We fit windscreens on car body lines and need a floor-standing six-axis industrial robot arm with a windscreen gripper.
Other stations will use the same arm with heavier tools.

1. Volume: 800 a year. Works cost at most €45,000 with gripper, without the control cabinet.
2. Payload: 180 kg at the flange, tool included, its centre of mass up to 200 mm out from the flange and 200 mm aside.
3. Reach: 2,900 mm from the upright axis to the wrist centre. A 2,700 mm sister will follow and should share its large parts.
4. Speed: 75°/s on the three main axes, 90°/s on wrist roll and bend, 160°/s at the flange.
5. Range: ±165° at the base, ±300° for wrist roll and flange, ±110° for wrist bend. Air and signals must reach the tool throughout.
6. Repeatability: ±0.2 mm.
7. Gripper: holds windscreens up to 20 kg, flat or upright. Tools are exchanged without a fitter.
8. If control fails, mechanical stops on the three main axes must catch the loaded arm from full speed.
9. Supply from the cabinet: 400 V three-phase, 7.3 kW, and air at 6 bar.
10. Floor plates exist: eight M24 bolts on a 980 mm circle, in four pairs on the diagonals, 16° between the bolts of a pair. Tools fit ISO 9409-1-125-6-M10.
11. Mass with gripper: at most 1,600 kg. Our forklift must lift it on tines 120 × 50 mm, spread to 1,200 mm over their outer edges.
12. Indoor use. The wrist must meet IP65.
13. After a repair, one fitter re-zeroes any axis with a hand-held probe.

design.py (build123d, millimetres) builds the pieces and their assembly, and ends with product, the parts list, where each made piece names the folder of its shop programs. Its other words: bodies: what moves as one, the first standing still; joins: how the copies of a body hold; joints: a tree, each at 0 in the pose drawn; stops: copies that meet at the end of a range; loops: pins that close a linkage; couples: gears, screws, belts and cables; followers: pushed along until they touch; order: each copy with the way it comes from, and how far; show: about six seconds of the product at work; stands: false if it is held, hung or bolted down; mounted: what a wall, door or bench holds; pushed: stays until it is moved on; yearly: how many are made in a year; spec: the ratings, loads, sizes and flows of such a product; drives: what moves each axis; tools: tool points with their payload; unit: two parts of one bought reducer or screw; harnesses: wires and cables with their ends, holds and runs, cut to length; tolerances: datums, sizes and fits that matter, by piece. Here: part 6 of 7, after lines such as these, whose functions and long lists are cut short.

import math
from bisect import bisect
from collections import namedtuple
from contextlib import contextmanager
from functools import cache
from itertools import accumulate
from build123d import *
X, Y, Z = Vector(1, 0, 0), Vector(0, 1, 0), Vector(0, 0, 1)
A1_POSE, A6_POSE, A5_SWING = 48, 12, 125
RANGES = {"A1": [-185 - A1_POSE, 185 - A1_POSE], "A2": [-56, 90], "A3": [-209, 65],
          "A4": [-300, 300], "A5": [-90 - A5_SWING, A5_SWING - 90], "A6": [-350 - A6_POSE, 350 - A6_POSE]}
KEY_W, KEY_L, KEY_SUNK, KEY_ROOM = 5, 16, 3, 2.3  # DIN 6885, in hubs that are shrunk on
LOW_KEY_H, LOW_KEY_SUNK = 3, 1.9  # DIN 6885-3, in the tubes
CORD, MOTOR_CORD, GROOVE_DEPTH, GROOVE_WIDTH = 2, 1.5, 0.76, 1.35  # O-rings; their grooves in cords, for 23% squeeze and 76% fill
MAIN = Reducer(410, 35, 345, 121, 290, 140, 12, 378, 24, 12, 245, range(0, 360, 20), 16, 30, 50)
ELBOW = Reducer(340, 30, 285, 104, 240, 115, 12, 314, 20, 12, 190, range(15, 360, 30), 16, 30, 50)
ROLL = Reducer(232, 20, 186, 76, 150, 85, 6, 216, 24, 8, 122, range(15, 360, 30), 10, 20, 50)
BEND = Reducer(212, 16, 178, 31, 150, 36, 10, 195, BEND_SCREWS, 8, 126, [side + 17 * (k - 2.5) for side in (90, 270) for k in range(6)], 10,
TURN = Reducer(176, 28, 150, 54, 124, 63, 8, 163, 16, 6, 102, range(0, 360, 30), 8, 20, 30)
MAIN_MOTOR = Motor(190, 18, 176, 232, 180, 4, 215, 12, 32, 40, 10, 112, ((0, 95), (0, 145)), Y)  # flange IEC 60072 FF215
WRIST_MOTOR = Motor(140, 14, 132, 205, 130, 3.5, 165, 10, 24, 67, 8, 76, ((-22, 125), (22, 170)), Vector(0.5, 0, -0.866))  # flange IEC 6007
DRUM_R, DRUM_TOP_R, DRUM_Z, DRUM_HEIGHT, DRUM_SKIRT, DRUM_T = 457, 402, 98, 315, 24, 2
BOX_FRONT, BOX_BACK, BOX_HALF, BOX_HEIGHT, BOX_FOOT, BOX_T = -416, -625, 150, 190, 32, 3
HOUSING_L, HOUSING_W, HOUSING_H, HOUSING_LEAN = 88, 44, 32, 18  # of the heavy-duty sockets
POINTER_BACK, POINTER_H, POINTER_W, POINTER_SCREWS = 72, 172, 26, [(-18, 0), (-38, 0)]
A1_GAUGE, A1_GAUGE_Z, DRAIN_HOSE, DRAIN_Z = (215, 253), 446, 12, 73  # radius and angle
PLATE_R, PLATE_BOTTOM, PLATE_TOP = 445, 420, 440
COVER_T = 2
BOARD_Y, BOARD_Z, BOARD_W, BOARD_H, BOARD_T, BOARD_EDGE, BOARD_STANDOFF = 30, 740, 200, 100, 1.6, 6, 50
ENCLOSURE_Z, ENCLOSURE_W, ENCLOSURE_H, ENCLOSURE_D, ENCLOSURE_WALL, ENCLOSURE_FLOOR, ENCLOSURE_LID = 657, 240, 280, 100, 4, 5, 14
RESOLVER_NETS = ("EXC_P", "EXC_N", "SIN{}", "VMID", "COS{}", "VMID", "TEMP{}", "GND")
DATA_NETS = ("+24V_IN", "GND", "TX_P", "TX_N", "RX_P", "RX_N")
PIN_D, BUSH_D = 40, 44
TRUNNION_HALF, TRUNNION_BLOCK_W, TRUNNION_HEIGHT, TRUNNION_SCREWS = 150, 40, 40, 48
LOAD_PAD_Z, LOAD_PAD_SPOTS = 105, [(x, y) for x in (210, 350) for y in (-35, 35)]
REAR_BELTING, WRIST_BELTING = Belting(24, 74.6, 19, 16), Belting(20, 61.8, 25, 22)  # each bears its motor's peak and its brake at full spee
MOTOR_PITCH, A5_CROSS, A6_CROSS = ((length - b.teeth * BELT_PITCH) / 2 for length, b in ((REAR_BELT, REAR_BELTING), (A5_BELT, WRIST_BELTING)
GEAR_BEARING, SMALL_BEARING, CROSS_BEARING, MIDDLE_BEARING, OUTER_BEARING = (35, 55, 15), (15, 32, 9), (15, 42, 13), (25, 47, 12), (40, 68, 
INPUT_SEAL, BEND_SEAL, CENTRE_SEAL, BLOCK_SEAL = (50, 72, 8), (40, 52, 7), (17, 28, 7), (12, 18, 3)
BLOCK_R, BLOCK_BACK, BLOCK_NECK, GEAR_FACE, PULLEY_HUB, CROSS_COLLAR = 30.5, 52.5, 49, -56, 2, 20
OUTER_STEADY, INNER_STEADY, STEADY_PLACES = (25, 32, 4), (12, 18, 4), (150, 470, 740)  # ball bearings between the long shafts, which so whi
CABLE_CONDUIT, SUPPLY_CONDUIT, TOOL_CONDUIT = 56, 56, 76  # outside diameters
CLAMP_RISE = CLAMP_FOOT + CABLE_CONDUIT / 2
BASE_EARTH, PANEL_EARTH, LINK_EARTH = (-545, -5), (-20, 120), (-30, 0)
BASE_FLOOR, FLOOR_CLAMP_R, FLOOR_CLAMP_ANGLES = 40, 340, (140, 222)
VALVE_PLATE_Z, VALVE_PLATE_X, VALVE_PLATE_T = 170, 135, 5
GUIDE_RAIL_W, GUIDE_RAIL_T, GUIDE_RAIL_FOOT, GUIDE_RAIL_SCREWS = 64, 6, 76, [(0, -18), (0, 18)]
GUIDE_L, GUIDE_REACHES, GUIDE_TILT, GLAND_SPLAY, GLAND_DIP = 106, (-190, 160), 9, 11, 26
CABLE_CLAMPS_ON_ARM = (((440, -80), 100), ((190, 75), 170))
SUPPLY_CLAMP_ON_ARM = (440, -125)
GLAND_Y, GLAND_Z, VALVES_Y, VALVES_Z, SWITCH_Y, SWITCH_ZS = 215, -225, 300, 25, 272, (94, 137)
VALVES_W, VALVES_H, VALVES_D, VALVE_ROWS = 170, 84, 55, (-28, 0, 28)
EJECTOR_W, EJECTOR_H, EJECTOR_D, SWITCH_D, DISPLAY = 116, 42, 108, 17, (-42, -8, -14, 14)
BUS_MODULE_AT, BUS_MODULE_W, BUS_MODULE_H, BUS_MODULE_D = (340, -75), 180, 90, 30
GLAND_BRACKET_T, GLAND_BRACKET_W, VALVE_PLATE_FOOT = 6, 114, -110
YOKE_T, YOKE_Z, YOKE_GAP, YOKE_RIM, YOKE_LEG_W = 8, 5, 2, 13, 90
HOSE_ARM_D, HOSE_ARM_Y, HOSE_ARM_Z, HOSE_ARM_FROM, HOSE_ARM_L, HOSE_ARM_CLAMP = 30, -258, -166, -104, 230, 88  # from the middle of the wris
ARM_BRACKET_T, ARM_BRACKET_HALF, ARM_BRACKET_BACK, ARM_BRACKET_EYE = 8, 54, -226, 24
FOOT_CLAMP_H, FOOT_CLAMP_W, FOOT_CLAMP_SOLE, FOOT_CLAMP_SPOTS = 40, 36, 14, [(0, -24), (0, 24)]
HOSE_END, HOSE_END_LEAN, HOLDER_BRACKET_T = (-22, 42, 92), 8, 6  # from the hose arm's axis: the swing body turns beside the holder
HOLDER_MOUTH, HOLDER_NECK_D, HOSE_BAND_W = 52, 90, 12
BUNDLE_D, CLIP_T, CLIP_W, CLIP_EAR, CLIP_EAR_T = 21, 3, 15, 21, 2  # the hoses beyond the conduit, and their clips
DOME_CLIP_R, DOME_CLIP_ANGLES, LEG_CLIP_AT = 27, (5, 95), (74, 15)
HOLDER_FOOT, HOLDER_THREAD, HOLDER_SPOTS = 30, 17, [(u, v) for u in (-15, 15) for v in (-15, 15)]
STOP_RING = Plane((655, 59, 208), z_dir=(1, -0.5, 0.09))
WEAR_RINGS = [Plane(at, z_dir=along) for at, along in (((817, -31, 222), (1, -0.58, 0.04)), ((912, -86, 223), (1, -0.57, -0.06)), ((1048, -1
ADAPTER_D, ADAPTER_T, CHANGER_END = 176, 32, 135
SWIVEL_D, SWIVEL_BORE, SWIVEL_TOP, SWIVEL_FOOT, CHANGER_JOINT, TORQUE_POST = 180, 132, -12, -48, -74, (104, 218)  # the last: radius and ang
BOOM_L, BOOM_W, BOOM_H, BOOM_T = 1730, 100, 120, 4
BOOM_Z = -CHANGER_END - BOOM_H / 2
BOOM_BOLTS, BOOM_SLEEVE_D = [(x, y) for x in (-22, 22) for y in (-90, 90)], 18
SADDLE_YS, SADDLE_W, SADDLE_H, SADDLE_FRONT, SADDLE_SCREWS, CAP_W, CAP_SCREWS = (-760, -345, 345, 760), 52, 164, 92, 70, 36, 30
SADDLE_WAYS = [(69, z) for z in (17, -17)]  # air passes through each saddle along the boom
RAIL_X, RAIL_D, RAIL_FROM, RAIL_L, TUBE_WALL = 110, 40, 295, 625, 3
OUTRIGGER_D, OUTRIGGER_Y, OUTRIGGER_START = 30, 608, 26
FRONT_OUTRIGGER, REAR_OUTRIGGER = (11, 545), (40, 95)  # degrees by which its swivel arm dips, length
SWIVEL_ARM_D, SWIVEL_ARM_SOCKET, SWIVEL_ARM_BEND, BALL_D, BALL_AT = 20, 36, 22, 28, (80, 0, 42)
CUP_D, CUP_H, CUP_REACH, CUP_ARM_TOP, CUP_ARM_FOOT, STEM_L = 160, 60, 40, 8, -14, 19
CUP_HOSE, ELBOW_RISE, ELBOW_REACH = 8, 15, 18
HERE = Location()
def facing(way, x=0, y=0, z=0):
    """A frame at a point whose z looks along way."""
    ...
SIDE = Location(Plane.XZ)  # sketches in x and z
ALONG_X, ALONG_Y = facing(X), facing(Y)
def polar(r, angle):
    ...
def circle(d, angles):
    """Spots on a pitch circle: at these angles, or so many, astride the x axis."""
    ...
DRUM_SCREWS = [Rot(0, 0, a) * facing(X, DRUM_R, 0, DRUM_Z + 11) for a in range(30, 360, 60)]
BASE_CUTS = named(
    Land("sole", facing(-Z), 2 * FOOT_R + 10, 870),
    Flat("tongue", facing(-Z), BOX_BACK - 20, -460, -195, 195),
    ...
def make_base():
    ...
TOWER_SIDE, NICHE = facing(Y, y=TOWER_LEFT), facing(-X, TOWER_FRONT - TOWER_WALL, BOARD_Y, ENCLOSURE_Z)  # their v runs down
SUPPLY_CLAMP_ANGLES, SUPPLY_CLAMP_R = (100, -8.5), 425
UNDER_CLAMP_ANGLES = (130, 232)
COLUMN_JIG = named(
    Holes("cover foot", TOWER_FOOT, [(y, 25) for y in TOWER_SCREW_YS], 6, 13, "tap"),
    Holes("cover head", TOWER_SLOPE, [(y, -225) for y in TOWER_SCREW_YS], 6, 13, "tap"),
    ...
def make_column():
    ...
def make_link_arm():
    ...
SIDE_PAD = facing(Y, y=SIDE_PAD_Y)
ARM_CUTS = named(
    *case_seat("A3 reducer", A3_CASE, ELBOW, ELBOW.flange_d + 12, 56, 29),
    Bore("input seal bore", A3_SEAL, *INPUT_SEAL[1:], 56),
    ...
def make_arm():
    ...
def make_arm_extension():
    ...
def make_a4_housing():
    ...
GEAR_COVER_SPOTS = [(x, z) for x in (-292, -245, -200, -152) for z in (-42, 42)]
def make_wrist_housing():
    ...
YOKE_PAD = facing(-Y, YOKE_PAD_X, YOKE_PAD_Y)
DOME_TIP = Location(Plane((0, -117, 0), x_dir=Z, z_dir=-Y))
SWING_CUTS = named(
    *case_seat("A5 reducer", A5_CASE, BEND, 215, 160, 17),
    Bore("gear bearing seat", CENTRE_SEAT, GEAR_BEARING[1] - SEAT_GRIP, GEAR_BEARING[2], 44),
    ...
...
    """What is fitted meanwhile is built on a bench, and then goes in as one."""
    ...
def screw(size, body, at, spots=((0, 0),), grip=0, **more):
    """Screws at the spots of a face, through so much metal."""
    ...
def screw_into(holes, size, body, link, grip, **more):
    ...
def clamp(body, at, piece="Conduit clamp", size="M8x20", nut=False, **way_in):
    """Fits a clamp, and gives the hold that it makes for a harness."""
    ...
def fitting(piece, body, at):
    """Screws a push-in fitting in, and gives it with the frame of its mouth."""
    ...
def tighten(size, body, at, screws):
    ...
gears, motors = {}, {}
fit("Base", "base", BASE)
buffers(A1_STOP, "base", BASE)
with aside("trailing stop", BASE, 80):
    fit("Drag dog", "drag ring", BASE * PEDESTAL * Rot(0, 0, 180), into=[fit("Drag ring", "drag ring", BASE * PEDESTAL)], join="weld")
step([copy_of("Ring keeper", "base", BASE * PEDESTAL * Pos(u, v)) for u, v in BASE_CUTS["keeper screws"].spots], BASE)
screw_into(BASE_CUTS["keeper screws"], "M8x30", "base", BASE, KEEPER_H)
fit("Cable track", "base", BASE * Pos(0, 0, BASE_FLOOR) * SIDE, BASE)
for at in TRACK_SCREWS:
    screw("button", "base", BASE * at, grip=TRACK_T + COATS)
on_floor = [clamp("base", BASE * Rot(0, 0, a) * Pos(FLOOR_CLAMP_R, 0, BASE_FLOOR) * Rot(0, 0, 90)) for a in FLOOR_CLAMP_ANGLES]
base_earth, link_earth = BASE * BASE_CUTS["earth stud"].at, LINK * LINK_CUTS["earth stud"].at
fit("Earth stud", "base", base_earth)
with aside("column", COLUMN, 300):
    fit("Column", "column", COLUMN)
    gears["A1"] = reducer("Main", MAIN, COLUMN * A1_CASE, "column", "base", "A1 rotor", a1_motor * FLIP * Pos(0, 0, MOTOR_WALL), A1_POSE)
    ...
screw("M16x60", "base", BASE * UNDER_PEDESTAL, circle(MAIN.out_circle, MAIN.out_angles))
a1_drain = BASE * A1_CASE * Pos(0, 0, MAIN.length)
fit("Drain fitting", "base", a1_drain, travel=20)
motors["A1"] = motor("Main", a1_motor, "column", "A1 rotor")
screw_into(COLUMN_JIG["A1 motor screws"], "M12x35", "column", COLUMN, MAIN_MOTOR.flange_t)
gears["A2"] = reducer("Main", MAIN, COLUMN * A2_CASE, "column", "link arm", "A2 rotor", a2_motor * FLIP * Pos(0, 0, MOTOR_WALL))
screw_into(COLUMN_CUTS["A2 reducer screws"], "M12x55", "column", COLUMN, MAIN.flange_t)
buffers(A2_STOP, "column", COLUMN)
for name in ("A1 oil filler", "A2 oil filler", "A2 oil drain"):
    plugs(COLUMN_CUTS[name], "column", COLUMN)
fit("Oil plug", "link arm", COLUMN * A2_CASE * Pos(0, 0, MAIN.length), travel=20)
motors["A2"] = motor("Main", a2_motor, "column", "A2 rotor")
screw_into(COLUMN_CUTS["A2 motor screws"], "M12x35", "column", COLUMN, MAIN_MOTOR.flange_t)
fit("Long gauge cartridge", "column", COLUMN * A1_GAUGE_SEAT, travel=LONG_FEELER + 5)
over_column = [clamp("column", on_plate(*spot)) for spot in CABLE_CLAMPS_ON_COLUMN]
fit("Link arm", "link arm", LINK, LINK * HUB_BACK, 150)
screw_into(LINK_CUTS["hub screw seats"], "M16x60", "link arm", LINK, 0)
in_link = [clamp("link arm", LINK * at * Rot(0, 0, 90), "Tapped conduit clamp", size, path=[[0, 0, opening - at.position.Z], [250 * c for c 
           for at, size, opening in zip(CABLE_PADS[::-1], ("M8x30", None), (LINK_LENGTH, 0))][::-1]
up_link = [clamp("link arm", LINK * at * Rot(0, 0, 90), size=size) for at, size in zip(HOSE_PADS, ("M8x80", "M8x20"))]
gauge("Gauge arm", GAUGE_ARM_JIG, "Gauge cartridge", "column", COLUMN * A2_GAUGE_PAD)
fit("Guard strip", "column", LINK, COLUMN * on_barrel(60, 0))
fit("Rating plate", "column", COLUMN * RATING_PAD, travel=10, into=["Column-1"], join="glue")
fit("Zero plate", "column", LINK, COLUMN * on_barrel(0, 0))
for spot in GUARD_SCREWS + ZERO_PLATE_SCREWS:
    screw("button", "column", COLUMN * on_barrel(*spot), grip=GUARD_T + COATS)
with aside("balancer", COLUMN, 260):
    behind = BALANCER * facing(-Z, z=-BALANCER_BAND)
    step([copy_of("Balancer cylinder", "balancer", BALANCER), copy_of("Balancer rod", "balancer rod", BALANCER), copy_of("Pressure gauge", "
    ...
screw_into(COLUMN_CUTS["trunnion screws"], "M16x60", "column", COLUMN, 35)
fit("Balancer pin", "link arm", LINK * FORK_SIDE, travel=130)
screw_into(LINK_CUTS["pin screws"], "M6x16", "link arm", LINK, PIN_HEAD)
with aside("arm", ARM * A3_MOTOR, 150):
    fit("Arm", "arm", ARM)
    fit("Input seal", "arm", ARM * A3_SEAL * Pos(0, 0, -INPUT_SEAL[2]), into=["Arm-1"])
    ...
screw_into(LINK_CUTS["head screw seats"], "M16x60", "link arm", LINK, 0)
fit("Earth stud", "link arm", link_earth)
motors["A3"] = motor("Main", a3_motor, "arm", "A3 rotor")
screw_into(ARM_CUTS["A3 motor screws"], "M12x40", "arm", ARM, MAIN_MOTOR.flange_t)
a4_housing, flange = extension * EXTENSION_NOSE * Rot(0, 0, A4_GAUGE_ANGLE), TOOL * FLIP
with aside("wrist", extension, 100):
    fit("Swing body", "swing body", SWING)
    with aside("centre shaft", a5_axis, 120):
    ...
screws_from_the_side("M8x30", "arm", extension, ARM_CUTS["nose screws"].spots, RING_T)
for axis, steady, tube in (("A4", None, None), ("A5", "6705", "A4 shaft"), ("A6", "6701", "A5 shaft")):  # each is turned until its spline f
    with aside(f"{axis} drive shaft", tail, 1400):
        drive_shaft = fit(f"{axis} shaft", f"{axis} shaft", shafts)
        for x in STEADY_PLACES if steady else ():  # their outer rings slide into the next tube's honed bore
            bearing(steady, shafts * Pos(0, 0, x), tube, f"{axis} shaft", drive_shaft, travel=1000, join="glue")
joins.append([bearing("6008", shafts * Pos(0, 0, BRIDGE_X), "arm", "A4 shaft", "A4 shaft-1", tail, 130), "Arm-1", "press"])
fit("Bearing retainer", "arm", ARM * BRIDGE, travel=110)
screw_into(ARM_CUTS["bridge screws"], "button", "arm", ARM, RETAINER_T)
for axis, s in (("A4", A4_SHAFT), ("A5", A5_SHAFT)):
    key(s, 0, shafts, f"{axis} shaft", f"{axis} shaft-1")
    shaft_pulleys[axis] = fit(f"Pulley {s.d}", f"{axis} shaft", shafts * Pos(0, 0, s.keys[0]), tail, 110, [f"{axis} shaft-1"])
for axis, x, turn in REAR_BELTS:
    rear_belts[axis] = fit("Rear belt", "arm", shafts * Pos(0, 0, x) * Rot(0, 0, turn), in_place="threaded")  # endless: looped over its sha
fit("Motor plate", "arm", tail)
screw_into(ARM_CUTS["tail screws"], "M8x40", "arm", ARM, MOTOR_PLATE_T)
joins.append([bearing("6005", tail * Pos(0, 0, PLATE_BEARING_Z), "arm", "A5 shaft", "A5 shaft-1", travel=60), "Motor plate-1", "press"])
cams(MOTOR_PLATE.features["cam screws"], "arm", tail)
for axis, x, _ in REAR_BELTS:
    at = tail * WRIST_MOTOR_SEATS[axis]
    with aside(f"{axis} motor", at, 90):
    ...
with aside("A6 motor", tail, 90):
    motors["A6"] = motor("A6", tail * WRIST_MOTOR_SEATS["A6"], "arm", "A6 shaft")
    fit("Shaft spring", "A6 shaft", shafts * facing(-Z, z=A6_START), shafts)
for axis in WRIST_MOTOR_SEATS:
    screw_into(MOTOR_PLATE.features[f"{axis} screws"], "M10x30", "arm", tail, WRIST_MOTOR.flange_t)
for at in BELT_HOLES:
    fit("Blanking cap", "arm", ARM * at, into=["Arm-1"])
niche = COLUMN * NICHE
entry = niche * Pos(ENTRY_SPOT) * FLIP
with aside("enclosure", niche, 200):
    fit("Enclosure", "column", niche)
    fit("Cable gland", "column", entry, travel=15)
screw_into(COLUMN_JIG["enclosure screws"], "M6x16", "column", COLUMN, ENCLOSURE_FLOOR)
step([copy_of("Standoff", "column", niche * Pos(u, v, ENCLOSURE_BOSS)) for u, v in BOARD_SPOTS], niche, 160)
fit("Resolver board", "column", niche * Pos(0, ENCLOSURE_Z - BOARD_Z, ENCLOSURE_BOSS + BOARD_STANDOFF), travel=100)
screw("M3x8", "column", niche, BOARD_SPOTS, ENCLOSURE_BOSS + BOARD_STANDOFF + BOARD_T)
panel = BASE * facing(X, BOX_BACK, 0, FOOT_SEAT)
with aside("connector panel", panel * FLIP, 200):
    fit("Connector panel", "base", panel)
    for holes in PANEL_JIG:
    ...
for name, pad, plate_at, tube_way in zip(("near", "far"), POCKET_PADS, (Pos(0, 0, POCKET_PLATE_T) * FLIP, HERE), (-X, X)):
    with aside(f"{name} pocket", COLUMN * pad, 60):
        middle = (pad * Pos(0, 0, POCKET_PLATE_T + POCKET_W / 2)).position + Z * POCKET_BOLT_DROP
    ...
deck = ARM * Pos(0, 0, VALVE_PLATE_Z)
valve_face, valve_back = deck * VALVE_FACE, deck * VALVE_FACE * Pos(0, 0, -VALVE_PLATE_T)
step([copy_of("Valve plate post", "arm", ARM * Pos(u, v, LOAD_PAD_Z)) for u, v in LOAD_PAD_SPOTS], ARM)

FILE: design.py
with aside("valves", ARM, 500):
    fit("Valve plate", "arm", deck)
    with aside("guide rail", deck, 60):
        fit("Guide rail", "arm", ARM * GUIDE_RAIL)
        for pad in GUIDE_PADS:
            fit("Hose guide", "arm", ARM * GUIDE_RAIL * pad, travel=12)
            screw("M6x16", "arm", ARM * GUIDE_RAIL * pad * FLIP, HOLDER_SPOTS, GUIDE_RAIL_T)
    screw("M8x30", "arm", ARM * GUIDE_RAIL * FLIP, GUIDE_RAIL_SCREWS, VALVE_PLATE_T)
    for spot in GUIDE_RAIL_SCREWS:
        fit("Lock nut M8", "arm", ARM * GUIDE_RAIL * Pos(*spot, GUIDE_RAIL_T), travel=15)
    unit_parts = {"Valve terminal": [("Solenoid valve", Pos(0, v, VALVES_D)) for v in VALVE_ROWS], "Bus module": [],
                  "Vacuum ejector": [("Vacuum switch", Pos(0, 0, EJECTOR_D)), ("Display window", Pos(0, 0, EJECTOR_D + SWITCH_D - 3))],
                  "Filter regulator": [("Filter bowl", BOWL_SEAT), ("Regulator gauge", GAUGE_PORT)]}
    for piece, spot, spots in VALVE_UNITS:
        step([copy_of(part, "arm", valve_face * Pos(*spot) * at) for part, at in ((piece, HERE), *unit_parts[piece])], valve_face, 30)
        screw("M6x16", "arm", valve_back * Pos(*spot) * FLIP, spots)
    terminal, *ejectors, bus_module, regulator = (valve_face * Pos(*spot) for _, spot, _ in VALVE_UNITS)
    valve_outlets = [fitting("Valve fitting", "arm", terminal * at) for at in VALVE_PORTS]
    ejector_ports = [{name: fitting("Valve fitting", "arm", ejector * at) for name, at in EJECTOR_PORTS.items()} for ejector in ejectors]
    regulator_ports = [fitting(piece, "arm", regulator * at) for piece, at in zip(("Supply elbow", "Inlet elbow"), REGULATOR_PORTS)]
    over_arm = [clamp("arm", deck * Pos(*spot, VALVE_PLATE_T) * Rot(0, 0, heading), nut=True) for spot, heading in CABLE_CLAMPS_ON_ARM]
    under_deck = clamp("arm", deck * Pos(*SUPPLY_CLAMP_ON_ARM) * Rot(0, 0, 90) * FLIP, nut=True)
screw("M10x90", "arm", deck, LOAD_PAD_SPOTS, VALVE_PLATE_T)
fit("Gland bracket", "arm", ARM * SIDE_PAD)
screw_into(ARM_CUTS["side pad screws"], "M8x20", "arm", ARM, GLAND_BRACKET_T)
gland = ARM * GLAND_SLEEVE
fit("Conduit gland", "arm", ARM * GLAND_FOOT)
screw("button", "arm", ARM * GLAND_FACE, GLAND_SCREWS)

fit("Return spring", "arm", ARM, gland, 60, ["Conduit gland-1"])  # it bears in the first guide's trumpet, spreads the loop, and so draws the hose back from the wrist
fit("Stop ring", "arm", ARM * Location(STOP_RING), travel=30)  # clamped on the conduit; it meets the guide when A4 has unwound the hose
for ring in WEAR_RINGS:
    fit("Wear ring", "arm", ARM * Location(ring), ARM, 100)

# ---- Hose arm and tool changer
with aside("yoke", flange, 230):
    fit("Yoke leg", "swing body", SWING * YOKE_PAD, HAND, into=[fit("Yoke", "swing body", HAND * Pos(0, 0, YOKE_Z))], join="weld")
screw_into(SWING_CUTS["yoke screws"], "M8x20", "swing body", SWING, YOKE_T)
fit("Dowel", "flange", flange * Pos(*FLANGE_CUTS["pin hole"].spots[0], -10), into=["Tool flange-1"])
fit("Tool adapter", "flange", TOOL, flange)
screw_into(ADAPTER_CUTS["flange screws"], "M10x30", "flange", TOOL, -18)
changer = TOOL * Pos(0, 0, -ADAPTER_T)
step([copy_of("Tool changer", "flange", changer), copy_of("Swivel housing", "swing body", changer), copy_of("Tool plate", "flange", changer),
      *(copy_of("Signal plug", body, changer * facing(Y * s, 0, s * MODULE_FACE, z)) for body, s, z in (("swing body", -1, SWIVEL_MIDDLE), ("swing body", 1, SWIVEL_MIDDLE), ("flange", 1, -62)))], flange)
screw_into(ADAPTER_CUTS["changer screws"], "M10x30", "flange", TOOL, -SWIVEL_TOP)
screw("M8x20", "swing body", HAND, [polar(*TORQUE_POST)], YOKE_Z + YOKE_T)
inlets = [fitting("Inlet elbow", "swing body", changer * facing(X, MODULE_FACE, *spot) * Rot(0, 0, 125)) for spot in SWIVEL_PORTS]
bundle_clips = []
for at in (*(DOME_TIP * Rot(0, 0, angle - 90) * Pos(0, DOME_CLIP_R) for angle in DOME_CLIP_ANGLES), YOKE_PAD * LEG_CLIP.at * Rot(0, 0, -90)):
    bundle_clips.append({"by": fit("Hose clip", "swing body", SWING * at), "at": point(SWING * at * CLIP_AXIS), "along": way(SWING * at * CLIP_AXIS)})
    screw("button", "swing body", SWING * at, grip=CLIP_EAR_T)
hose_arm = WRIST * Pos(0, HOSE_ARM_Y, HOSE_ARM_Z)
aimed = hose_arm * Rot(HOSE_END_LEAN, 0, 0)
foot_clamp = aimed * Pos(HOSE_ARM_CLAMP, 0) * Rot(0, 180, 0)
with aside("hose arm", WRIST * ARM_BRACKET, 200):
    fit("Hose arm", "wrist housing", hose_arm * facing(X, HOSE_ARM_FROM), into=[fit("Hose arm bracket", "wrist housing", WRIST * ARM_BRACKET)], join="weld")
    fit("Foot clamp", "wrist housing", foot_clamp, hose_arm * ALONG_X, into=["Hose arm-1"], join="clamp")
    tighten("M6x16", "wrist housing", foot_clamp, FOOT_CLAMP_SCREWS)
    fit("Holder bracket", "wrist housing", aimed)
    screw("M8x20", "wrist housing", foot_clamp * FLIP, FOOT_CLAMP_SPOTS, FOOT_CLAMP_H + HOLDER_BRACKET_T)
    with aside("hose end holder", aimed * HOSE_END_SCREWS.at, 12):
        end_holder = fit("Hose end holder", "wrist housing", aimed * HOSE_END_SCREWS.at)
        fit("Hose band", "wrist housing", aimed * Pos(HOSE_END) * Pos(0, 0, 8 - HOLDER_MOUTH) * Rot(0, 0, 60), aimed * FLIP, 30, [end_holder], "clamp")
    screw("M6x16", "wrist housing", aimed * HOSE_END_SCREWS.at * FLIP, HOLDER_SPOTS, HOLDER_BRACKET_T)
screw("M6x40", "wrist housing", WRIST * ARM_BRACKET, GEAR_COVER_SPOTS[4:], ARM_BRACKET_T)
hose_end = {"by": end_holder, "at": point(aimed, *HOSE_END), "along": way(aimed)}

# ---- Gripper
Cup = namedtuple("Cup", "side end rail outrigger tip at fittings")
boom, cups = TOOL * Pos(0, 0, BOOM_Z), []
with aside("gripper", flange, 100):
    fit("Boom", "flange", boom * SIDE)
    for y in BOOM_PAD_YS:
        wall = boom * facing(X, BOOM_W / 2, y)
        for u, v in BOOM_PAD_SPOTS:
            fit("Rivet nut", "flange", wall * Pos(u, v), into=["Boom-1"], join="crimp")
        fit("Boom pad", "flange", wall * Pos(0, 0, RIVET_NUT_HT))
        screw("M6x25", "flange", wall, BOOM_PAD_SPOTS, RIVET_NUT_HT + BOOM_PAD_T)
    saddles = {(side, y): boom * Pos(0, y) * SIDE * Rot(0, 0, 90 - 90 * side) for y in SADDLE_YS for side in (1, -1)}
    saddle_names = {spot: fit("Tube saddle", "flange", at, at * ALONG_X, into=["Boom-1"], join="clamp") for spot, at in saddles.items()}
    for at in saddles.values():
        screw_into(SADDLE.features["clamp screw"], "M8x80", "flange", at, 0)
    for side, piece, (dip, length) in ((1, "Front outrigger", FRONT_OUTRIGGER), (-1, "Rear outrigger", REAR_OUTRIGGER)):
        for end in (1, -1):
            mine = [spot for spot in saddles if spot[0] == side and spot[1] * end > 0]
            rail = fit("Rail tube", "flange", boom * facing(Y * end, side * RAIL_X, end * RAIL_FROM), boom * facing(X * side), into=[saddle_names[spot] for spot in mine], join="clamp")
            tee_at = boom * Location(Plane((side * RAIL_X, end * OUTRIGGER_Y, 0), x_dir=X * side, z_dir=-Y * side))
            benches[-1].pop()
            with aside(f"rail {len(cups) + 1}", tee_at * ALONG_X, 60):
                step([rail])
                tee = fit("Tee clamp", "flange", tee_at, travel=380, into=[rail], join="clamp")
            fit("Tube plug", "flange", boom * facing(Y * end, side * RAIL_X, end * (RAIL_FROM + RAIL_L)), into=[rail])
            for spot in mine:
                fit("Tube cap", "flange", saddles[spot], saddles[spot] * ALONG_X)
                screw_into(TUBE_CAP.features["screws"], "M8x30", "flange", saddles[spot], -12)
            out = tee_at * ALONG_X * Pos(0, 0, OUTRIGGER_START)
            outrigger = fit(piece, "flange", out, into=[tee], join="clamp")
            tip = boom * Pos(side * (RAIL_X + OUTRIGGER_START + length), end * OUTRIGGER_Y)
            arm_at = tip * Rot(end * dip, 0, 0) * Location(Plane((0, 0, 0), x_dir=-Y * end, z_dir=X * side))
            swivel_arm = fit("Swivel arm", "flange", arm_at, into=[outrigger], join="clamp")
            tighten("M6x16", "flange", tee_at, TEE_SCREWS)
            tighten("M6x16", "flange", arm_at, SWIVEL_ARM_SCREWS)
            ball = Location(Plane(point(arm_at, *BALL_AT), x_dir=way(boom, 0, -end, 0), z_dir=Z))
            ball_clamp = copy_of("Swivel clamp", "flange", ball)
            step([ball_clamp, copy_of("Cup arm", "flange", ball)], ball * SIDE, 30)
            joins.append([ball_clamp, swivel_arm, "clamp"])
            fit("Swivel cap", "flange", ball, ball * ALONG_Y, 20, [swivel_arm], "clamp")
            tighten("M6x25", "flange", ball, BALL_CLAMP_SCREWS)
            cup_at = ball * Pos(CUP_REACH, 0, CUP_ARM_FOOT - STEM_L)
            step([copy_of("Cup stem", "flange", cup_at), copy_of("Suction cup", "flange", cup_at)], flange, 20)
            (x, upper), (_, lower) = SADDLE_WAYS
            inlet, spare, outlet = (boom * facing(Y * end * face, side * x, end * (SADDLE_YS[2] + face * SADDLE_W / 2), z) for face, z in ((-1, upper), (-1, lower), (1, upper)))
            fitting("Plugged fitting", "flange", spare)
            cups.append(Cup(side, end, rail, outrigger, tip, cup_at, {
                "inlet": fitting("Straight fitting", "flange", inlet), "outlet": fitting("Straight fitting", "flange", outlet),
                "cup": fitting("Elbow fitting", "flange", ball * Pos(CUP_REACH, 0, CUP_ARM_TOP) * Rot(0, 0, -end * (115 if side > 0 else -80)))}))
boom_seat = TOOL * facing(-Z, z=-CHANGER_END)
step([copy_of("Boom sleeve", "flange", boom_seat * Pos(u, v, BOOM_T)) for u, v in BOOM_BOLTS], boom_seat, BOOM_H)
screw("M10x140", "flange", boom_seat, BOOM_BOLTS, BOOM_H + 1)
for cup in cups:
    cup.fittings["changer"] = fitting("Elbow fitting", "flange", changer * facing(X, MODULE_FACE, *CHANGER_PORTS[cup.side, cup.end]) * Rot(0, 0, 90 - 90 * cup.end))

# ---- Drum, box and tower are closed after the cables are in
for turn in (0, 180):
    half = BASE * Rot(0, 0, turn)
    with aside(f"drum half {turn // 180 + 1}", half * ALONG_Y, 500):
        fit("Cable drum", "base", half)
        fit("Drum strap", "base", half * STRAP, half * STRAP * FLIP)
        screw("button", "base", half * SEAM_SCREWS[1], grip=DRUM_T)
for at in DRUM_SCREWS + SEAM_SCREWS[::2]:
    screw("button", "base", BASE * at, grip=DRUM_T)
with aside("connector box", path=[[0, 0, 130], [300 * c for c in way(panel * FLIP)]]):
    fit("Box seal", "base", BASE * BOX, into=[fit("Connector box", "base", BASE * BOX)], travel=220, join="glue")
    box = BASE * BOX
    for at, spots in ((POINTER, POINTER_SCREWS), *((at, POWER_SOCKET_SCREWS) for at in SPARE_HOUSINGS)):
        for u, v in spots:
            fit("Clinch nut", "base", box * at * Pos(u, v, -BOX_T) * FLIP, travel=10, into=["Connector box-1"])
    for at in SPARE_HOUSINGS:
        step([copy_of("Spare housing", "base", box * at), copy_of("Housing cover", "base", box * at * Pos(0, 0, HOUSING_H))], box * at)
        screw("button", "base", box * at, POWER_SOCKET_SCREWS, 5)
    for spot in SPARE_PORTS:
        fit("Capped coupling", "base", box * BOX_ROOF * Pos(spot))
        fit("Panel nut", "base", box * BOX_ROOF * Pos(*spot, -BOX_T) * FLIP, travel=20)
    fit("A1 pointer", "base", box * POINTER)
    screw("button", "base", box * POINTER, POINTER_SCREWS, BOX_T)
for holes in PANEL_JIG[:2]:
    screw_into(holes, "button", "base", panel, BOX_T)
screw_into(BASE_CUTS["box screws"], "button", "base", BASE, BOX_T)
fit("Enclosure gasket", "column", niche * Pos(0, 0, ENCLOSURE_RIM))
fit("Enclosure lid", "column", niche * Pos(0, 0, ENCLOSURE_D - ENCLOSURE_LID))
screw("M6x25", "column", niche, LID_SPOTS, ENCLOSURE_D)
fit("Outlet plate", "column", COLUMN * TOWER_SIDE, COLUMN, 80)
screw_into(COLUMN_JIG["outlet screws"], "button", "column", COLUMN, COVER_T)
fit("Tower cover", "column", COLUMN * TOWER_COVER)
for name in ("cover foot", "cover head"):
    screw_into(COLUMN_JIG[name], "button", "column", COLUMN, COVER_T)


# ======== Cables and hoses ========
# Rails, all from the controller's cabinet:
#   drives 1 to 3   400 V, 13 A, 45 A peak   power socket pins 1 to 18, one 6 x 4 cable a motor
#   drives 4 to 6   400 V, 6 A, 18 A peak    power socket pins 19 to 36, one 6 x 1.5 cable a motor; each is set to limit at 12 A, which gives its axis's peak
#   brake output    24 V, 1.2 A a brake      two cores of each motor cable; the cabinet's stop circuit cuts it and the drives, and the brakes close
#   board supply    24 V, 0.2 A, fused       data socket and data cable to J7; the board makes 12 V, 5 V and 3.3 V from it
#   excitation      3 V, 8 kHz, 0.07 A       board J1 to J6, one 8 x 0.14 cable to each motor's resolver and winding thermistor
#   fieldbus        24 V, 1 A                bus socket and bus cable to the valve terminal, from there to both ejectors and the bus module, and on to the tool changer
#   earth           16 mm2 to the panel      its stud is wired to those of base and link arm; column and arm are earthed through their motors
#   air             6 bar                    air coupling and 12 mm hose to the filter regulator, and on to the valve terminal; two valves feed the ejectors, the third unlocks the changer
def led(at, *spots):
    return [point(at, *spot) for spot in spots]


def end_on(copy, by, at, **more):
    return {"on": copy, "by": by, "at": point(at), "out": way(at), "row": way(at, 1, 0, 0), **more}


def hose_on(copy, at):
    return end_on(copy, "fitting", at)


def breakout(at, spot, along, **more):
    return {"at": point(at, *spot), "along": way(at, *along), **more}


def beyond(hold, length):
    return [a + length * b for a, b in zip(hold["at"], hold["along"])]


def conduit(d, *via):
    return {"via": list(via), "cover": f"conduit {CONDUIT_BORES[d]}"}


def cable(kind, start, end, nets, pins, other_pins, colours, amps, **more):
    return {"kind": kind, **more, "from": start, "to": end, "cores": [[net, str(a), str(b), colour, i] for net, a, b, colour, i in zip(nets, pins, other_pins, colours, amps)]}


def bus_cable(colour, start, end):
    return cable(f"5x0.34 screened robot cable, {colour}", start, end, ("SCREEN", "+24V_BUS", "0V_BUS", "CAN_H", "CAN_L"), range(1, 6), range(1, 6),
                 ("grey", "red", "black", "white", "blue"), (0, 1, 1, 0.05, 0.05))


def air_hose(d, start, end, colour="blue"):
    return {"kind": f"{colour} PU hose {d}x{round(0.7 * d)}", "d": d, "from": start, "to": end}


def rolling_loop(k, r, turn):
    """In the drum a conduit runs round the floor, rises in a U and comes back under the column."""
    start, end = FLOOR_CLAMP_ANGLES[k], UNDER_CLAMP_ANGLES[k] + A1_POSE
    low, high = BASE_FLOOR + CLAMP_RISE, PLATE_BOTTOM - CLAMP_RISE
    bend, half = (start + end + turn * DRUM_LOOP) / 2, (high - low) / 2
    spots = [*((a, low) for a in range(start + 30 * turn, round(bend) - 10 * turn, 30 * turn)),
             *((bend + turn * math.degrees(out / r), low + half + up) for out, up in circle(2 * half, range(-90, 91, 45))),
             *((a, high) for a in range(round(bend) - 30 * turn, end + 10 * turn, -30 * turn))]
    return led(BASE, *((*polar(r, a), z) for a, z in spots))


CONDUIT_BORES, DRUM_LOOP, TOOL_HOSE_L = {CABLE_CONDUIT: 42, TOOL_CONDUIT: 56}, 198, 3100
CORE_COLOURS = ("white", "brown", "green", "yellow", "grey", "pink", "blue", "red")
cable_set = {
    "name": "Cable set", "after": over_arm[1]["by"],
    "ends": {"power": end_on("Power socket-1", "heavy-duty 36", panel * Pos(*POWER_SOCKET_AT, 16), amps=25, mm2=4),
             "data": end_on("Data socket-1", "solder", panel * Pos(*PANEL_PORTS["Data socket"], 16), pitch=2.5, after="Panel nut-1"),
             "earth": end_on(earth_nut, "ring M8", panel * facing(-Y, *PANEL_EARTH, BOX_T), row=way(panel)),
             "base earth": end_on("Earth stud-1", "ring M8", base_earth * facing(Y, z=LUG_SEAT), row=way(base_earth)),
             "link earth": end_on("Earth stud-2", "ring M8", link_earth * facing(-Y, z=LUG_SEAT), row=way(link_earth)),
             "board": {"board": "Resolver board-1", "ref": "J7"},
             **{f"{axis} board": {"board": "Resolver board-1", "ref": f"J{axis[1]}", "keyed": "axis label and length"} for axis in RANGES},
             **{f"{axis} {name}": end_on(motors[axis]["stator"], by, motors[axis]["at"] * motor_socket(MAIN_MOTOR if axis < "A4" else WRIST_MOTOR, k), keyed="axis label and length")
                for axis in RANGES for k, (name, by) in enumerate((("power", "M23 6"), ("resolver", "M23 12")))}},
    "holds": {"box": breakout(BASE, (-485, 60, 72), (1, 0, 0)), "floor": on_floor[0], "under": under_column[0], "outlet": over_column[0], "plate": over_column[1],
              "fork": breakout(COLUMN, (-268, -238, 482), (0.5, -0.87, 0)), "well": breakout(COLUMN, (-168, -70, 590), (-0.1, 1, -0.1)),
              "entry": breakout(entry, (0, 0, 8), (0, 0, 1), by="Cable gland-1"), "niche": breakout(COLUMN, (-341, BOARD_Y, 608), (0, 0, 1)),
              "link 1": in_link[0], "link 2": in_link[1], "deck 1": over_arm[0], "deck 2": over_arm[1], "elbow": breakout(ARM, (60, 105, 218), (-1, 0.3, 0)), "tail": breakout(ARM, (-185, 160, 60), (0, 0, -1))},

    "runs": [["power", 64, "box"], ["data", 140, "box"], ["earth", 200, "box"], ["base earth", 95, "box"], ["link 2", 230, *led(LINK, (-42, -315, 1120)), "link earth"],
             conduit(CABLE_CONDUIT, "box", 296, *led(BASE, (-420, 64, 70)), "floor", 1600, *rolling_loop(0, 325, -1), "under",
                     490, *led(COLUMN, (-294, 100, 385), (-297, 0, 455), (-305, -120, 480)), "outlet", 53, "fork",
                     300, *led(COLUMN, (-160, -345, 480)), "plate", 830, *led(COLUMN, (200, -410, 485), (385, -430, 600), (385, -450, 800)), "link 1", 828, "link 2",
                     1100, *led(LINK, (0, -325, 1130), (30, -410, 1270), (200, -510, 1380), (400, -420, 1450), (465, -230, 1465)), "deck 1", 325, *led(ARM, (370, 35, 215)), "deck 2", 134, "elbow"),
             {"via": ["fork", 380, *led(COLUMN, (-205, -278, 505), (-140, -215, 555), (-158, -125, 592)), "well", 170, *led(COLUMN, (-200, 12, 555)), "entry", 106, "niche"], "cover": "braid"},
             ["niche", 115, "board"], *(["niche", length, f"{axis} board"] for axis, length in zip(RANGES, (115, 95, 81, 76, 81, 95))),
             ["well", 245, "A1 power"], ["well", 230, "A1 resolver"],
             ["well", 600, *led(COLUMN, (-160, 70, 630), (-60, 112, 645), (100, 108, 640)), "A2 power"],
             ["well", 640, *led(COLUMN, (-170, 90, 630), (-60, 150, 645), (100, 155, 640)), "A2 resolver"],
             ["elbow", 270, "A3 power"], ["elbow", 300, "A3 resolver"], ["elbow", 375, *led(ARM, (-170, 165, 170)), "A4 power"], ["elbow", 435, *led(ARM, (-200, 170, 140)), "A4 resolver"],
             {"via": ["elbow", 350, *led(ARM, (-120, 145, 185)), "tail"], "cover": "braid"},
             ["tail", 325, "A5 power"], ["tail", 390, "A5 resolver"], ["tail", 145, "A6 power"], ["tail", 215, "A6 resolver"]],
    "wires": [["PE", "earth.1", f"{link} earth.1", "4 mm2 green-yellow flex"] for link in ("base", "link")],
    "cables": [
        *(cable(f"6x{mm2} screened robot cable 600 V", "power", f"{axis} power", (f"{axis}_U", f"{axis}_V", "PE", "BRAKE_24V", "BRAKE_0V", f"{axis}_W"),
                range(6 * k + 1, 6 * k + 7), range(1, 7), ("black", "brown", "green-yellow", "red 1 mm2", "blue 1 mm2", "grey"), (i, i, 0, 1.2, 1.2, i), d=d)
          for k, (axis, (mm2, d, i)) in enumerate(zip(RANGES, [(4, 13, 13)] * 3 + [(1.5, 10, 6)] * 3))),
        *(cable("8x0.14 screened robot cable, twisted pairs", f"{axis} board", f"{axis} resolver", [net.format(axis[1]) for net in RESOLVER_NETS], range(1, 9),
                (10, 7, 1, 2, 11, 12, 8, 9), CORE_COLOURS, [0.02] * 8) for axis in RANGES),
        cable("6x0.25 screened robot cable, twisted pairs", "board", "data", DATA_NETS, range(1, 7), range(1, 7), CORE_COLOURS, (0.2, 0.2, 0.03, 0.03, 0.03, 0.03))]}

supply_hose = {
    "name": "Supply hose", "after": "Conduit gland-1",
    "ends": {"air in": end_on("Air coupling-1", "fitting", panel * Pos(*PANEL_PORTS["Air coupling"], 16)),
             "bus in": end_on("Bus socket-1", "solder", panel * Pos(*PANEL_PORTS["Bus socket"], 16), pitch=2.5, after="Panel nut-3"),
             "air out": hose_on(*regulator_ports[0]), "bus out": end_on("Valve terminal-1", "M12 5", terminal * Pos(-66, -4, VALVES_D + 30))},
    "holds": {"box": breakout(BASE, (-490, -70, 71), (1, 0, 0)), "floor": on_floor[1], "under": under_column[1], "rim 1": round_column[0], "rim 2": round_column[1],
              "link 1": up_link[0], "link 2": up_link[1], "deck": under_deck},
    "runs": [["air in", 120, "box"], ["bus in", 140, "box"],
             conduit(SUPPLY_CONDUIT, "box", 295, *led(BASE, (-420, -74, 70)), "floor", 1760, *rolling_loop(1, 350, 1), "under",
                     900, *led(COLUMN, (-315, -100, 380), (-350, 0, 410), (-357, 90, 462), (-356, 180, 475), (-275, 335, 480)), "rim 1",
                     806, *led(COLUMN, *((*polar(SUPPLY_CLAMP_R, a), 472) for a in (70, 40, 15))), "rim 2",
                     920, *led(COLUMN, (385, -280, 470), (335, -490, 520), (345, -595, 700)), "link 1", 815, *led(LINK, (0, -590, 650)), "link 2",
                     1040, *led(LINK, (60, -550, 1180), (230, -590, 1260), (420, -490, 1340), (450, -280, 1378)), "deck"),
             ["deck", 590, *led(ARM, (440, 15, 140), (420, 130, 85), (320, 160, -20)), "air out"], ["deck", 510, *led(ARM, (440, 20, 105), (430, 150, 55), (355, 226, 24)), "bus out"]],
    "cables": [air_hose(12, "air in", "air out"), bus_cable("violet", "bus in", "bus out")]}


def lead(name, kind, start, end, length, *spots):
    """One hose or cable between two units on the valve plate."""
    return {"name": name, "after": "Conduit gland-1", "cables": [kind], "ends": {"a": start, "b": end}, "runs": [["a", length, *led(ARM, *spots), "b"]]}


terminal_sockets = [end_on("Valve terminal-1", "M12 5", terminal * facing(X, VALVES_W / 2, v, 15), keyed="label") for v in VALVE_ROWS[::-1]]
valve_leads = [
    lead("Valve air", air_hose(10, "a", "b", "black"), hose_on(*regulator_ports[1]), hose_on("Valve terminal-1", terminal * Pos(-66, 28, VALVES_D + 30)), 265, (270, 212, -42), (305, 212, 10)),
    lead("Bus module cable", bus_cable("green", "a", "b"), terminal_sockets[2], end_on("Bus module-1", "M12 5", bus_module * facing(X, BUS_MODULE_W / 2, -20, 13), keyed="label"), 200, (155, 520, -40)),
    *(lead(f"Ejector {k + 1} air", air_hose(10, "a", "b"), hose_on(*valve_outlets[k]), hose_on(*ejector_ports[k]["air"]), (390, 500)[k],
           (190, 320, -88 - 16 * k), (205, 415 + 14 * k, -25), (205, 412 + 14 * k, z - 35)) for k, z in enumerate(SWITCH_ZS)),
    *(lead(f"Ejector {k + 1} cable", bus_cable("green", "a", "b"), terminal_sockets[k], end_on(f"Vacuum ejector-{k + 1}", "M12 5", ejectors[k] * facing(X, EJECTOR_W / 2, 0, 22), keyed="label"), 310,
           (160, 490 + 25 * k, 80 + 12 * k), (165, 430, z + 12)) for k, z in enumerate(SWITCH_ZS))]

# The conduit slides in its two guides and draws on the rear loop as A4 turns. From its mouth the hoses hang in a loop, which winds round
# the swing body's dome as A5 turns. The changer's swivel takes up A6.
tool_hose = {
    "name": "Tool hose", "after": "@hose arm",
    "ends": {**{f"ejector {k}": hose_on(*ports["vacuum"]) for k, ports in enumerate(ejector_ports, 1)},
             "valve": hose_on(*valve_outlets[2]), "terminal": end_on("Bus module-1", "M12 5", bus_module * facing(-Y, 10, -BUS_MODULE_H / 2, 13), keyed="label"),
             **{f"port {k}": hose_on(*inlet) for k, inlet in enumerate(inlets, 1)},
             "signals": end_on("Swivel housing-1", "M12 5", changer * facing(-Y, 0, -MODULE_FACE - 70, SWIVEL_MIDDLE), drawn="Signal plug-1")},
    "holds": {"valves": breakout(ARM, (222, 250, -185), (-0.6, -0.65, -0.45)), "gland": breakout(gland, (0, 0, 35), (0, 0, 1), by="Conduit gland-1"),
              "holder": hose_end, "mouth": {"at": beyond(hose_end, -HOLDER_MOUTH - 2), "along": hose_end["along"]}, **dict(zip(("dome 1", "dome 2", "leg"), bundle_clips))},
    "runs": [*([f"ejector {k}", (385, 450)[k - 1], *led(ARM, (245, 395 + 15 * k, z - 50), (255, 345 + 12 * k, -67)), "valves"] for k, z in enumerate(SWITCH_ZS, 1)),
             ["valve", 210, *led(ARM, (200, 345, -110), (235, 290, -160)), "valves"], ["terminal", 200, *led(ARM, (190, 340, -205), (238, 305, -180)), "valves"], {"via": ["valves", 165, "gland"], "cover": "ties"},
             conduit(TOOL_CONDUIT, "gland", TOOL_HOSE_L, *led(ARM, (-70, 260, -300), (-260, 290, -300), (-430, 300, -205), (-510, 290, -35), (-470, 265, 150), (-330, 235, 280), (-140, 215, 320)),
                     *(point(ARM * guide, z=s * GUIDE_L / 2) for guide in GUIDE_AXES for s in (-1, 1)),
                     *led(ARM, (560, 100, 150), (720, -50, 140), (880, -180, 130), (1080, -240, 140), (1230, -245, 70)), beyond(hose_end, 60), "holder", HOLDER_MOUTH + 2, "mouth"),
             {"via": ["mouth", 395, *led(WRIST, (-20, -216, -185), (28, -205, -228), (72, -182, -175), (62, -145, -85)), "dome 1"], "cover": "ties"},
             {"via": ["dome 1", 77, *led(WRIST, (31, -131, 37)), "dome 2", 305, *led(WRIST, (-42, -129, 28), (-52, -126, -35), (-52, -123, -125), (-36, -122, -182)), "leg"], "cover": "braid"},
             *(["leg", (207, 217, 237)[k - 1], *led(HAND, (90, -125 + 4 * k, 28), (135, -125 + 18 * k, 4 * k - 18)), f"port {k}"] for k in (1, 2, 3)),
             ["leg", 345, *led(HAND, (90, -122, 20), (100, -160, -55), (70, -235, -80), (15, -240, -77)), "signals"]],
    "cables": [air_hose(10, "ejector 1", "port 1"), air_hose(10, "ejector 2", "port 3"), air_hose(8, "valve", "port 2"), bus_cable("black", "terminal", "signals")]}


def feed_hose(k, cup):
    """From the changer to a saddle, under all that stands still on the swivel."""
    length, spots = (292 + 42 * cup.end, [(115, cup.end * 200, 50)]) if cup.side > 0 else (405 + 40 * cup.end, [(105, cup.end * 140, 80), (0, cup.end * 180, 70), (-62, cup.end * 230, 50)])
    return {"name": f"Feed hose {k}", "cables": [air_hose(CUP_HOSE, "changer", "inlet")], "ends": {end: hose_on(*cup.fittings[end]) for end in ("changer", "inlet")},
            "runs": [["changer", length, *led(boom, *spots), "inlet"]]}


def cup_hose(k, cup):
    """From that saddle to the cup; the long ones are tied to rail and outrigger."""
    hose = {"name": f"Cup hose {k}", "after": cup.fittings["cup"][0], "cables": [air_hose(CUP_HOSE, "outlet", "cup")], "ends": {end: hose_on(*cup.fittings[end]) for end in ("outlet", "cup")}}
    if cup.side < 0:
        return {**hose, "runs": [["outlet", 265, *led(boom, (-110, cup.end * 465, 28)), "cup"]]}
    holds = {"rail": breakout(boom, (RAIL_X, cup.end * 500, (RAIL_D + CUP_HOSE) / 2), (0, 1, 0), tie=cup.rail),
             **{name: breakout(cup.tip, (-back, 0, (OUTRIGGER_D + CUP_HOSE) / 2), (1, 0, 0), tie=cup.outrigger) for name, back in (("root", 400), ("tip", 190))}}
    return {**hose, "holds": holds, "runs": [["outlet", 125, "rail", 230, *led(boom, (160, cup.end * 575, 28)), "root", 215, "tip", 255, "cup"]]}


cup_hoses = [hose(k, cup) for k, cup in enumerate(cups, 1) for hose in (feed_hose, cup_hose)]
drain_hose = {  # lets the A1 reducer's oil out at the panel
    "name": "Drain hose", "after": "Conduit gland-1", "cables": [{"kind": f"black oil-resistant PU hose {DRAIN_HOSE}x8", "d": DRAIN_HOSE, "from": "reducer", "to": "port"}],
    "ends": {"reducer": end_on("Drain fitting-1", "fitting", a1_drain * Pos(0, 0, 24)), "port": end_on("Drain port-1", "fitting", panel * Pos(*PANEL_PORTS["Drain port"], 16))},
    "runs": [["reducer", 745, *led(BASE, (-50, 0, 115), (-200, 0, DRAIN_Z), (-290, 0, DRAIN_Z), (-450, -12, DRAIN_Z)), "port"]]}
harnesses = [cable_set, supply_hose, drain_hose, *valve_leads, tool_hose, *cup_hoses]


def copies(piece, part):
    return [at * part for at in places[piece]]


if __name__ == "__main__":
    assembly = Compound(children=[
        *copies("Base", make_base()),  # Base
        *copies("Cable drum", make_cable_drum()),  # Cable drum
        *copies("Drum strap", make_drum_strap()),  # Drum strap
        *copies("Cable track", make_cable_track()),  # Cable track
        *copies("Drag ring", make_drag_ring()),  # Drag ring
        *copies("Connector box", make_connector_box()),  # Connector box
        *copies("Connector panel", make_connector_panel()),  # Connector panel
        *copies("A1 pointer", make_a1_pointer()),  # A1 pointer
        *copies("Column", make_column()),  # Column
        *copies("Stop pin", make_stop_pin()),  # Stop pin
        *copies("Fork pocket", make_fork_pocket()),  # Fork pocket
        *copies("Tower cover", make_tower_cover()),  # Tower cover
        *copies("Guard strip", make_guard_strip()),  # Guard strip
        *copies("Zero plate", make_zero_plate()),  # Zero plate
        *copies("Rating plate", make_rating_plate()),  # Rating plate
        *copies("Resolver board", make_resolver_board()),  # Resolver board
        *copies("Link arm", make_link_arm()),  # Link arm
        *copies("Balancer cone", make_balancer_cone()),  # Balancer cone
        *copies("Balancer can", make_balancer_can()),  # Balancer can
        *copies("Balancer end plate", make_balancer_end_plate()),  # Balancer end plate
        *copies("Trunnion block", make_trunnion_block()),  # Trunnion block
        *copies("Balancer pin", make_balancer_pin()),  # Balancer pin
        *copies("Arm", make_arm()),  # Arm
        *copies("Motor plate", make_motor_plate()),  # Motor plate
        *copies("Arm extension", make_arm_extension()),  # Arm extension
        *copies("A4 housing", make_a4_housing()),  # A4 housing
        *copies("A4 shaft", make_a4_shaft()),  # A4 shaft
        *copies("A5 shaft", make_a5_shaft()),  # A5 shaft
        *copies("A6 shaft", make_a6_shaft()),  # A6 shaft
        *copies("A5 cross shaft", make_a5_cross_shaft()),  # A5 cross shaft
        *copies("A6 cross shaft", make_a6_cross_shaft()),  # A6 cross shaft
        *copies("Centre shaft", make_centre_shaft()),  # Centre shaft
        *copies("Wrist housing", make_wrist_housing()),  # Wrist housing
        *copies("A5 gear block", make_gear_block("A5")),  # A5 gear block
        *copies("A6 gear block", make_gear_block("A6")),  # A6 gear block
        *copies("Gear cover", make_gear_cover()),  # Gear cover
        *copies("A5 cover", make_a5_cover()),  # A5 cover
        *copies("Swing body", make_swing_body()),  # Swing body
        *copies("Tool flange", make_tool_flange()),  # Tool flange
        *copies("Valve plate", make_valve_plate()),  # Valve plate
        *copies("Valve plate post", make_valve_plate_post()),  # Valve plate post
        *copies("Hose arm", make_hose_arm()),  # Hose arm
        *copies("Hose arm bracket", make_hose_arm_bracket()),  # Hose arm bracket
        *copies("Yoke", make_yoke()),  # Yoke
        *copies("Yoke leg", make_yoke_leg()),  # Yoke leg
        *copies("Holder bracket", make_holder_bracket()),  # Holder bracket
        *copies("Tool adapter", make_tool_adapter()),  # Tool adapter
        *copies("Boom", make_boom()),  # Boom
        *copies("Boom pad", make_boom_pad()),  # Boom pad
        *copies("Boom sleeve", make_boom_sleeve()),  # Boom sleeve
        *copies("Tube saddle", make_tube_saddle()),  # Tube saddle
        *copies("Tube cap", make_tube_cap()),  # Tube cap
        *copies("Rail tube", make_rail_tube()),  # Rail tube
        *copies("Front outrigger", make_front_outrigger()),  # Front outrigger
        *copies("Rear outrigger", make_rear_outrigger()),  # Rear outrigger
        *copies("Drag dog", make_drag_dog()),  # Drag dog
        *copies("Pocket plate", make_pocket_plate()),  # Pocket plate
        *copies("Outlet plate", make_outlet_plate()),  # Outlet plate
        *copies("Gauge arm", make_gauge_arm()),  # Gauge arm
        *copies("Gauge plate", make_gauge_plate()),  # Gauge plate
        *copies("Belt cam", make_belt_cam()),  # Belt cam
        *copies("Bearing retainer", make_bearing_retainer()),  # Bearing retainer
        *copies("Gland bracket", make_gland_bracket()),  # Gland bracket
        *copies("Guide rail", make_guide_rail()),  # Guide rail
        *copies("Main reducer case", make_reducer_case(MAIN)),  # Main reducer case
        *copies("Main reducer carrier", make_reducer_carrier(MAIN)),  # Main reducer carrier
        *copies("Main reducer input", make_reducer_input(MAIN)),  # Main reducer input
        *copies("Main reducer bearing", make_reducer_bearing(MAIN)),  # Main reducer bearing
        *copies("Main reducer seal", make_reducer_seal(MAIN)),  # Main reducer seal
        *copies("Main reducer O-ring", make_o_ring(MAIN.body_d)),  # Main reducer O-ring
        *copies("Elbow reducer case", make_reducer_case(ELBOW)),  # Elbow reducer case
        *copies("Elbow reducer carrier", make_reducer_carrier(ELBOW)),  # Elbow reducer carrier
        *copies("Elbow reducer input", make_reducer_input(ELBOW)),  # Elbow reducer input
        *copies("Elbow reducer bearing", make_reducer_bearing(ELBOW)),  # Elbow reducer bearing
        *copies("Elbow reducer seal", make_reducer_seal(ELBOW)),  # Elbow reducer seal
        *copies("Elbow reducer O-ring", make_o_ring(ELBOW.body_d)),  # Elbow reducer O-ring
        *copies("Roll reducer case", make_reducer_case(ROLL)),  # Roll reducer case
        *copies("Roll reducer carrier", make_reducer_carrier(ROLL)),  # Roll reducer carrier
        *copies("Roll reducer input", make_reducer_input(ROLL)),  # Roll reducer input
        *copies("Roll reducer bearing", make_reducer_bearing(ROLL)),  # Roll reducer bearing
        *copies("Roll reducer seal", make_reducer_seal(ROLL)),  # Roll reducer seal
        *copies("Roll reducer O-ring", make_o_ring(ROLL.body_d)),  # Roll reducer O-ring
        *copies("Bend reducer case", make_reducer_case(BEND)),  # Bend reducer case
        *copies("Bend reducer carrier", make_reducer_carrier(BEND)),  # Bend reducer carrier
        *copies("Bend reducer input", make_reducer_input(BEND)),  # Bend reducer input
        *copies("Bend reducer bearing", make_reducer_bearing(BEND)),  # Bend reducer bearing
        *copies("Bend reducer seal", make_reducer_seal(BEND)),  # Bend reducer seal
        *copies("Bend reducer O-ring", make_o_ring(BEND.body_d)),  # Bend reducer O-ring
        *copies("Turn reducer case", make_reducer_case(TURN)),  # Turn reducer case
        *copies("Turn reducer carrier", make_reducer_carrier(TURN)),  # Turn reducer carrier
        *copies("Turn reducer input", make_reducer_input(TURN)),  # Turn reducer input
        *copies("Turn reducer bearing", make_reducer_bearing(TURN)),  # Turn reducer bearing
        *copies("Turn reducer seal", make_reducer_seal(TURN)),  # Turn reducer seal
        *copies("Turn reducer O-ring", make_o_ring(TURN.body_d)),  # Turn reducer O-ring
        *copies("Main motor stator", make_motor_stator(MAIN_MOTOR)),  # Main motor stator
        *copies("Main motor rotor", make_motor_rotor(MAIN_MOTOR)),  # Main motor rotor
        *copies("Main motor brake", make_motor_brake(MAIN_MOTOR)),  # Main motor brake
        *copies("Main motor resolver", make_motor_resolver(MAIN_MOTOR)),  # Main motor resolver
        *copies("Main motor O-ring", make_o_ring(MAIN_MOTOR.spigot_d, MOTOR_CORD)),  # Main motor O-ring
        *copies("Main motor seal", make_shaft_seal(*MOTOR_SEAL)),  # Main motor seal

        *copies("Wrist motor stator", make_motor_stator(WRIST_MOTOR)),  # Wrist motor stator
        *copies("Wrist motor rotor", make_motor_rotor(WRIST_MOTOR)),  # Wrist motor rotor
        *copies("Wrist motor brake", make_motor_brake(WRIST_MOTOR)),  # Wrist motor brake
        *copies("Wrist motor resolver", make_motor_resolver(WRIST_MOTOR)),  # Wrist motor resolver
        *copies("A6 motor stator", make_motor_stator(WRIST_MOTOR)),  # A6 motor stator
        *copies("A6 motor rotor", make_motor_rotor(WRIST_MOTOR, hollow=True)),  # A6 motor rotor
        *copies("A6 motor brake", make_motor_brake(WRIST_MOTOR)),  # A6 motor brake
        *copies("A6 motor resolver", make_motor_resolver(WRIST_MOTOR)),  # A6 motor resolver
        *copies("Mitre gear 15", make_mitre_gear(15)),  # Mitre gear 15
        *copies("Splined mitre gear 11", make_mitre_gear(11, splined=True)),  # Splined mitre gear 11
        *copies("Splined mitre gear 25", make_mitre_gear(25, splined=True)),  # Splined mitre gear 25
        *copies("Gear shim", make_gear_shim()),  # Gear shim
        *copies("Motor pulley", make_motor_pulley()),  # Motor pulley
        *copies("Plain pulley 15", make_pulley(WRIST_BELTING, 15, flange=0, hub=PULLEY_HUB)),  # Plain pulley 15
        *copies("Pulley 15", make_pulley(WRIST_BELTING, 15)),  # Pulley 15
        *copies("Wrist pulley 25", make_pulley(WRIST_BELTING, 25)),  # Wrist pulley 25
        *copies("Pulley 25", make_pulley(REAR_BELTING, 25)),  # Pulley 25
        *copies("Pulley 40", make_pulley(REAR_BELTING, 40)),  # Pulley 40
        *copies("Rear belt", make_belt(REAR_BELTING, MOTOR_PITCH)),  # Rear belt
        *copies("A5 belt", make_belt(WRIST_BELTING, A5_CROSS)),  # A5 belt
        *copies("A6 belt", make_belt(WRIST_BELTING, A6_CROSS)),  # A6 belt
        *copies("Bearing 3907 inner", make_bearing_ring(GEAR_BEARING, outer=False)),  # Bearing 3907 inner
        *copies("Bearing 3907 outer", make_bearing_ring(GEAR_BEARING, outer=True)),  # Bearing 3907 outer
        *copies("Bearing 6002 inner", make_bearing_ring(SMALL_BEARING, outer=False)),  # Bearing 6002 inner
        *copies("Bearing 6002 outer", make_bearing_ring(SMALL_BEARING, outer=True)),  # Bearing 6002 outer
        *copies("Bearing 6005 inner", make_bearing_ring(MIDDLE_BEARING, outer=False)),  # Bearing 6005 inner
        *copies("Bearing 6005 outer", make_bearing_ring(MIDDLE_BEARING, outer=True)),  # Bearing 6005 outer
        *copies("Bearing 6008 inner", make_bearing_ring(OUTER_BEARING, outer=False)),  # Bearing 6008 inner
        *copies("Bearing 6008 outer", make_bearing_ring(OUTER_BEARING, outer=True)),  # Bearing 6008 outer
        *copies("Bearing 6302 inner", make_bearing_ring(CROSS_BEARING, outer=False)),  # Bearing 6302 inner
        *copies("Bearing 6302 outer", make_bearing_ring(CROSS_BEARING, outer=True)),  # Bearing 6302 outer
        *copies("Bearing 6701 inner", make_bearing_ring(INNER_STEADY, outer=False)),  # Bearing 6701 inner
        *copies("Bearing 6701 outer", make_bearing_ring(INNER_STEADY, outer=True)),  # Bearing 6701 outer
        *copies("Bearing 6705 inner", make_bearing_ring(OUTER_STEADY, outer=False)),  # Bearing 6705 inner
        *copies("Bearing 6705 outer", make_bearing_ring(OUTER_STEADY, outer=True)),  # Bearing 6705 outer
        *copies("Parallel key", make_key(KEY_W)),  # Parallel key
        *copies("Low parallel key", make_key(LOW_KEY_H)),  # Low parallel key
        *copies("Shaft spring", make_shaft_spring()),  # Shaft spring
        *copies("Trunnion bush", make_bush(PIN_D, BUSH_D + 0.04, TRUNNION_BLOCK_W)),  # Trunnion bush
        *copies("Input seal", make_shaft_seal(*INPUT_SEAL)),  # Input seal
        *copies("Centre seal", make_shaft_seal(*CENTRE_SEAL)),  # Centre seal
        *copies("Bend seal", make_shaft_seal(*BEND_SEAL)),  # Bend seal
        *copies("Block seal", make_shaft_seal(*BLOCK_SEAL)),  # Block seal
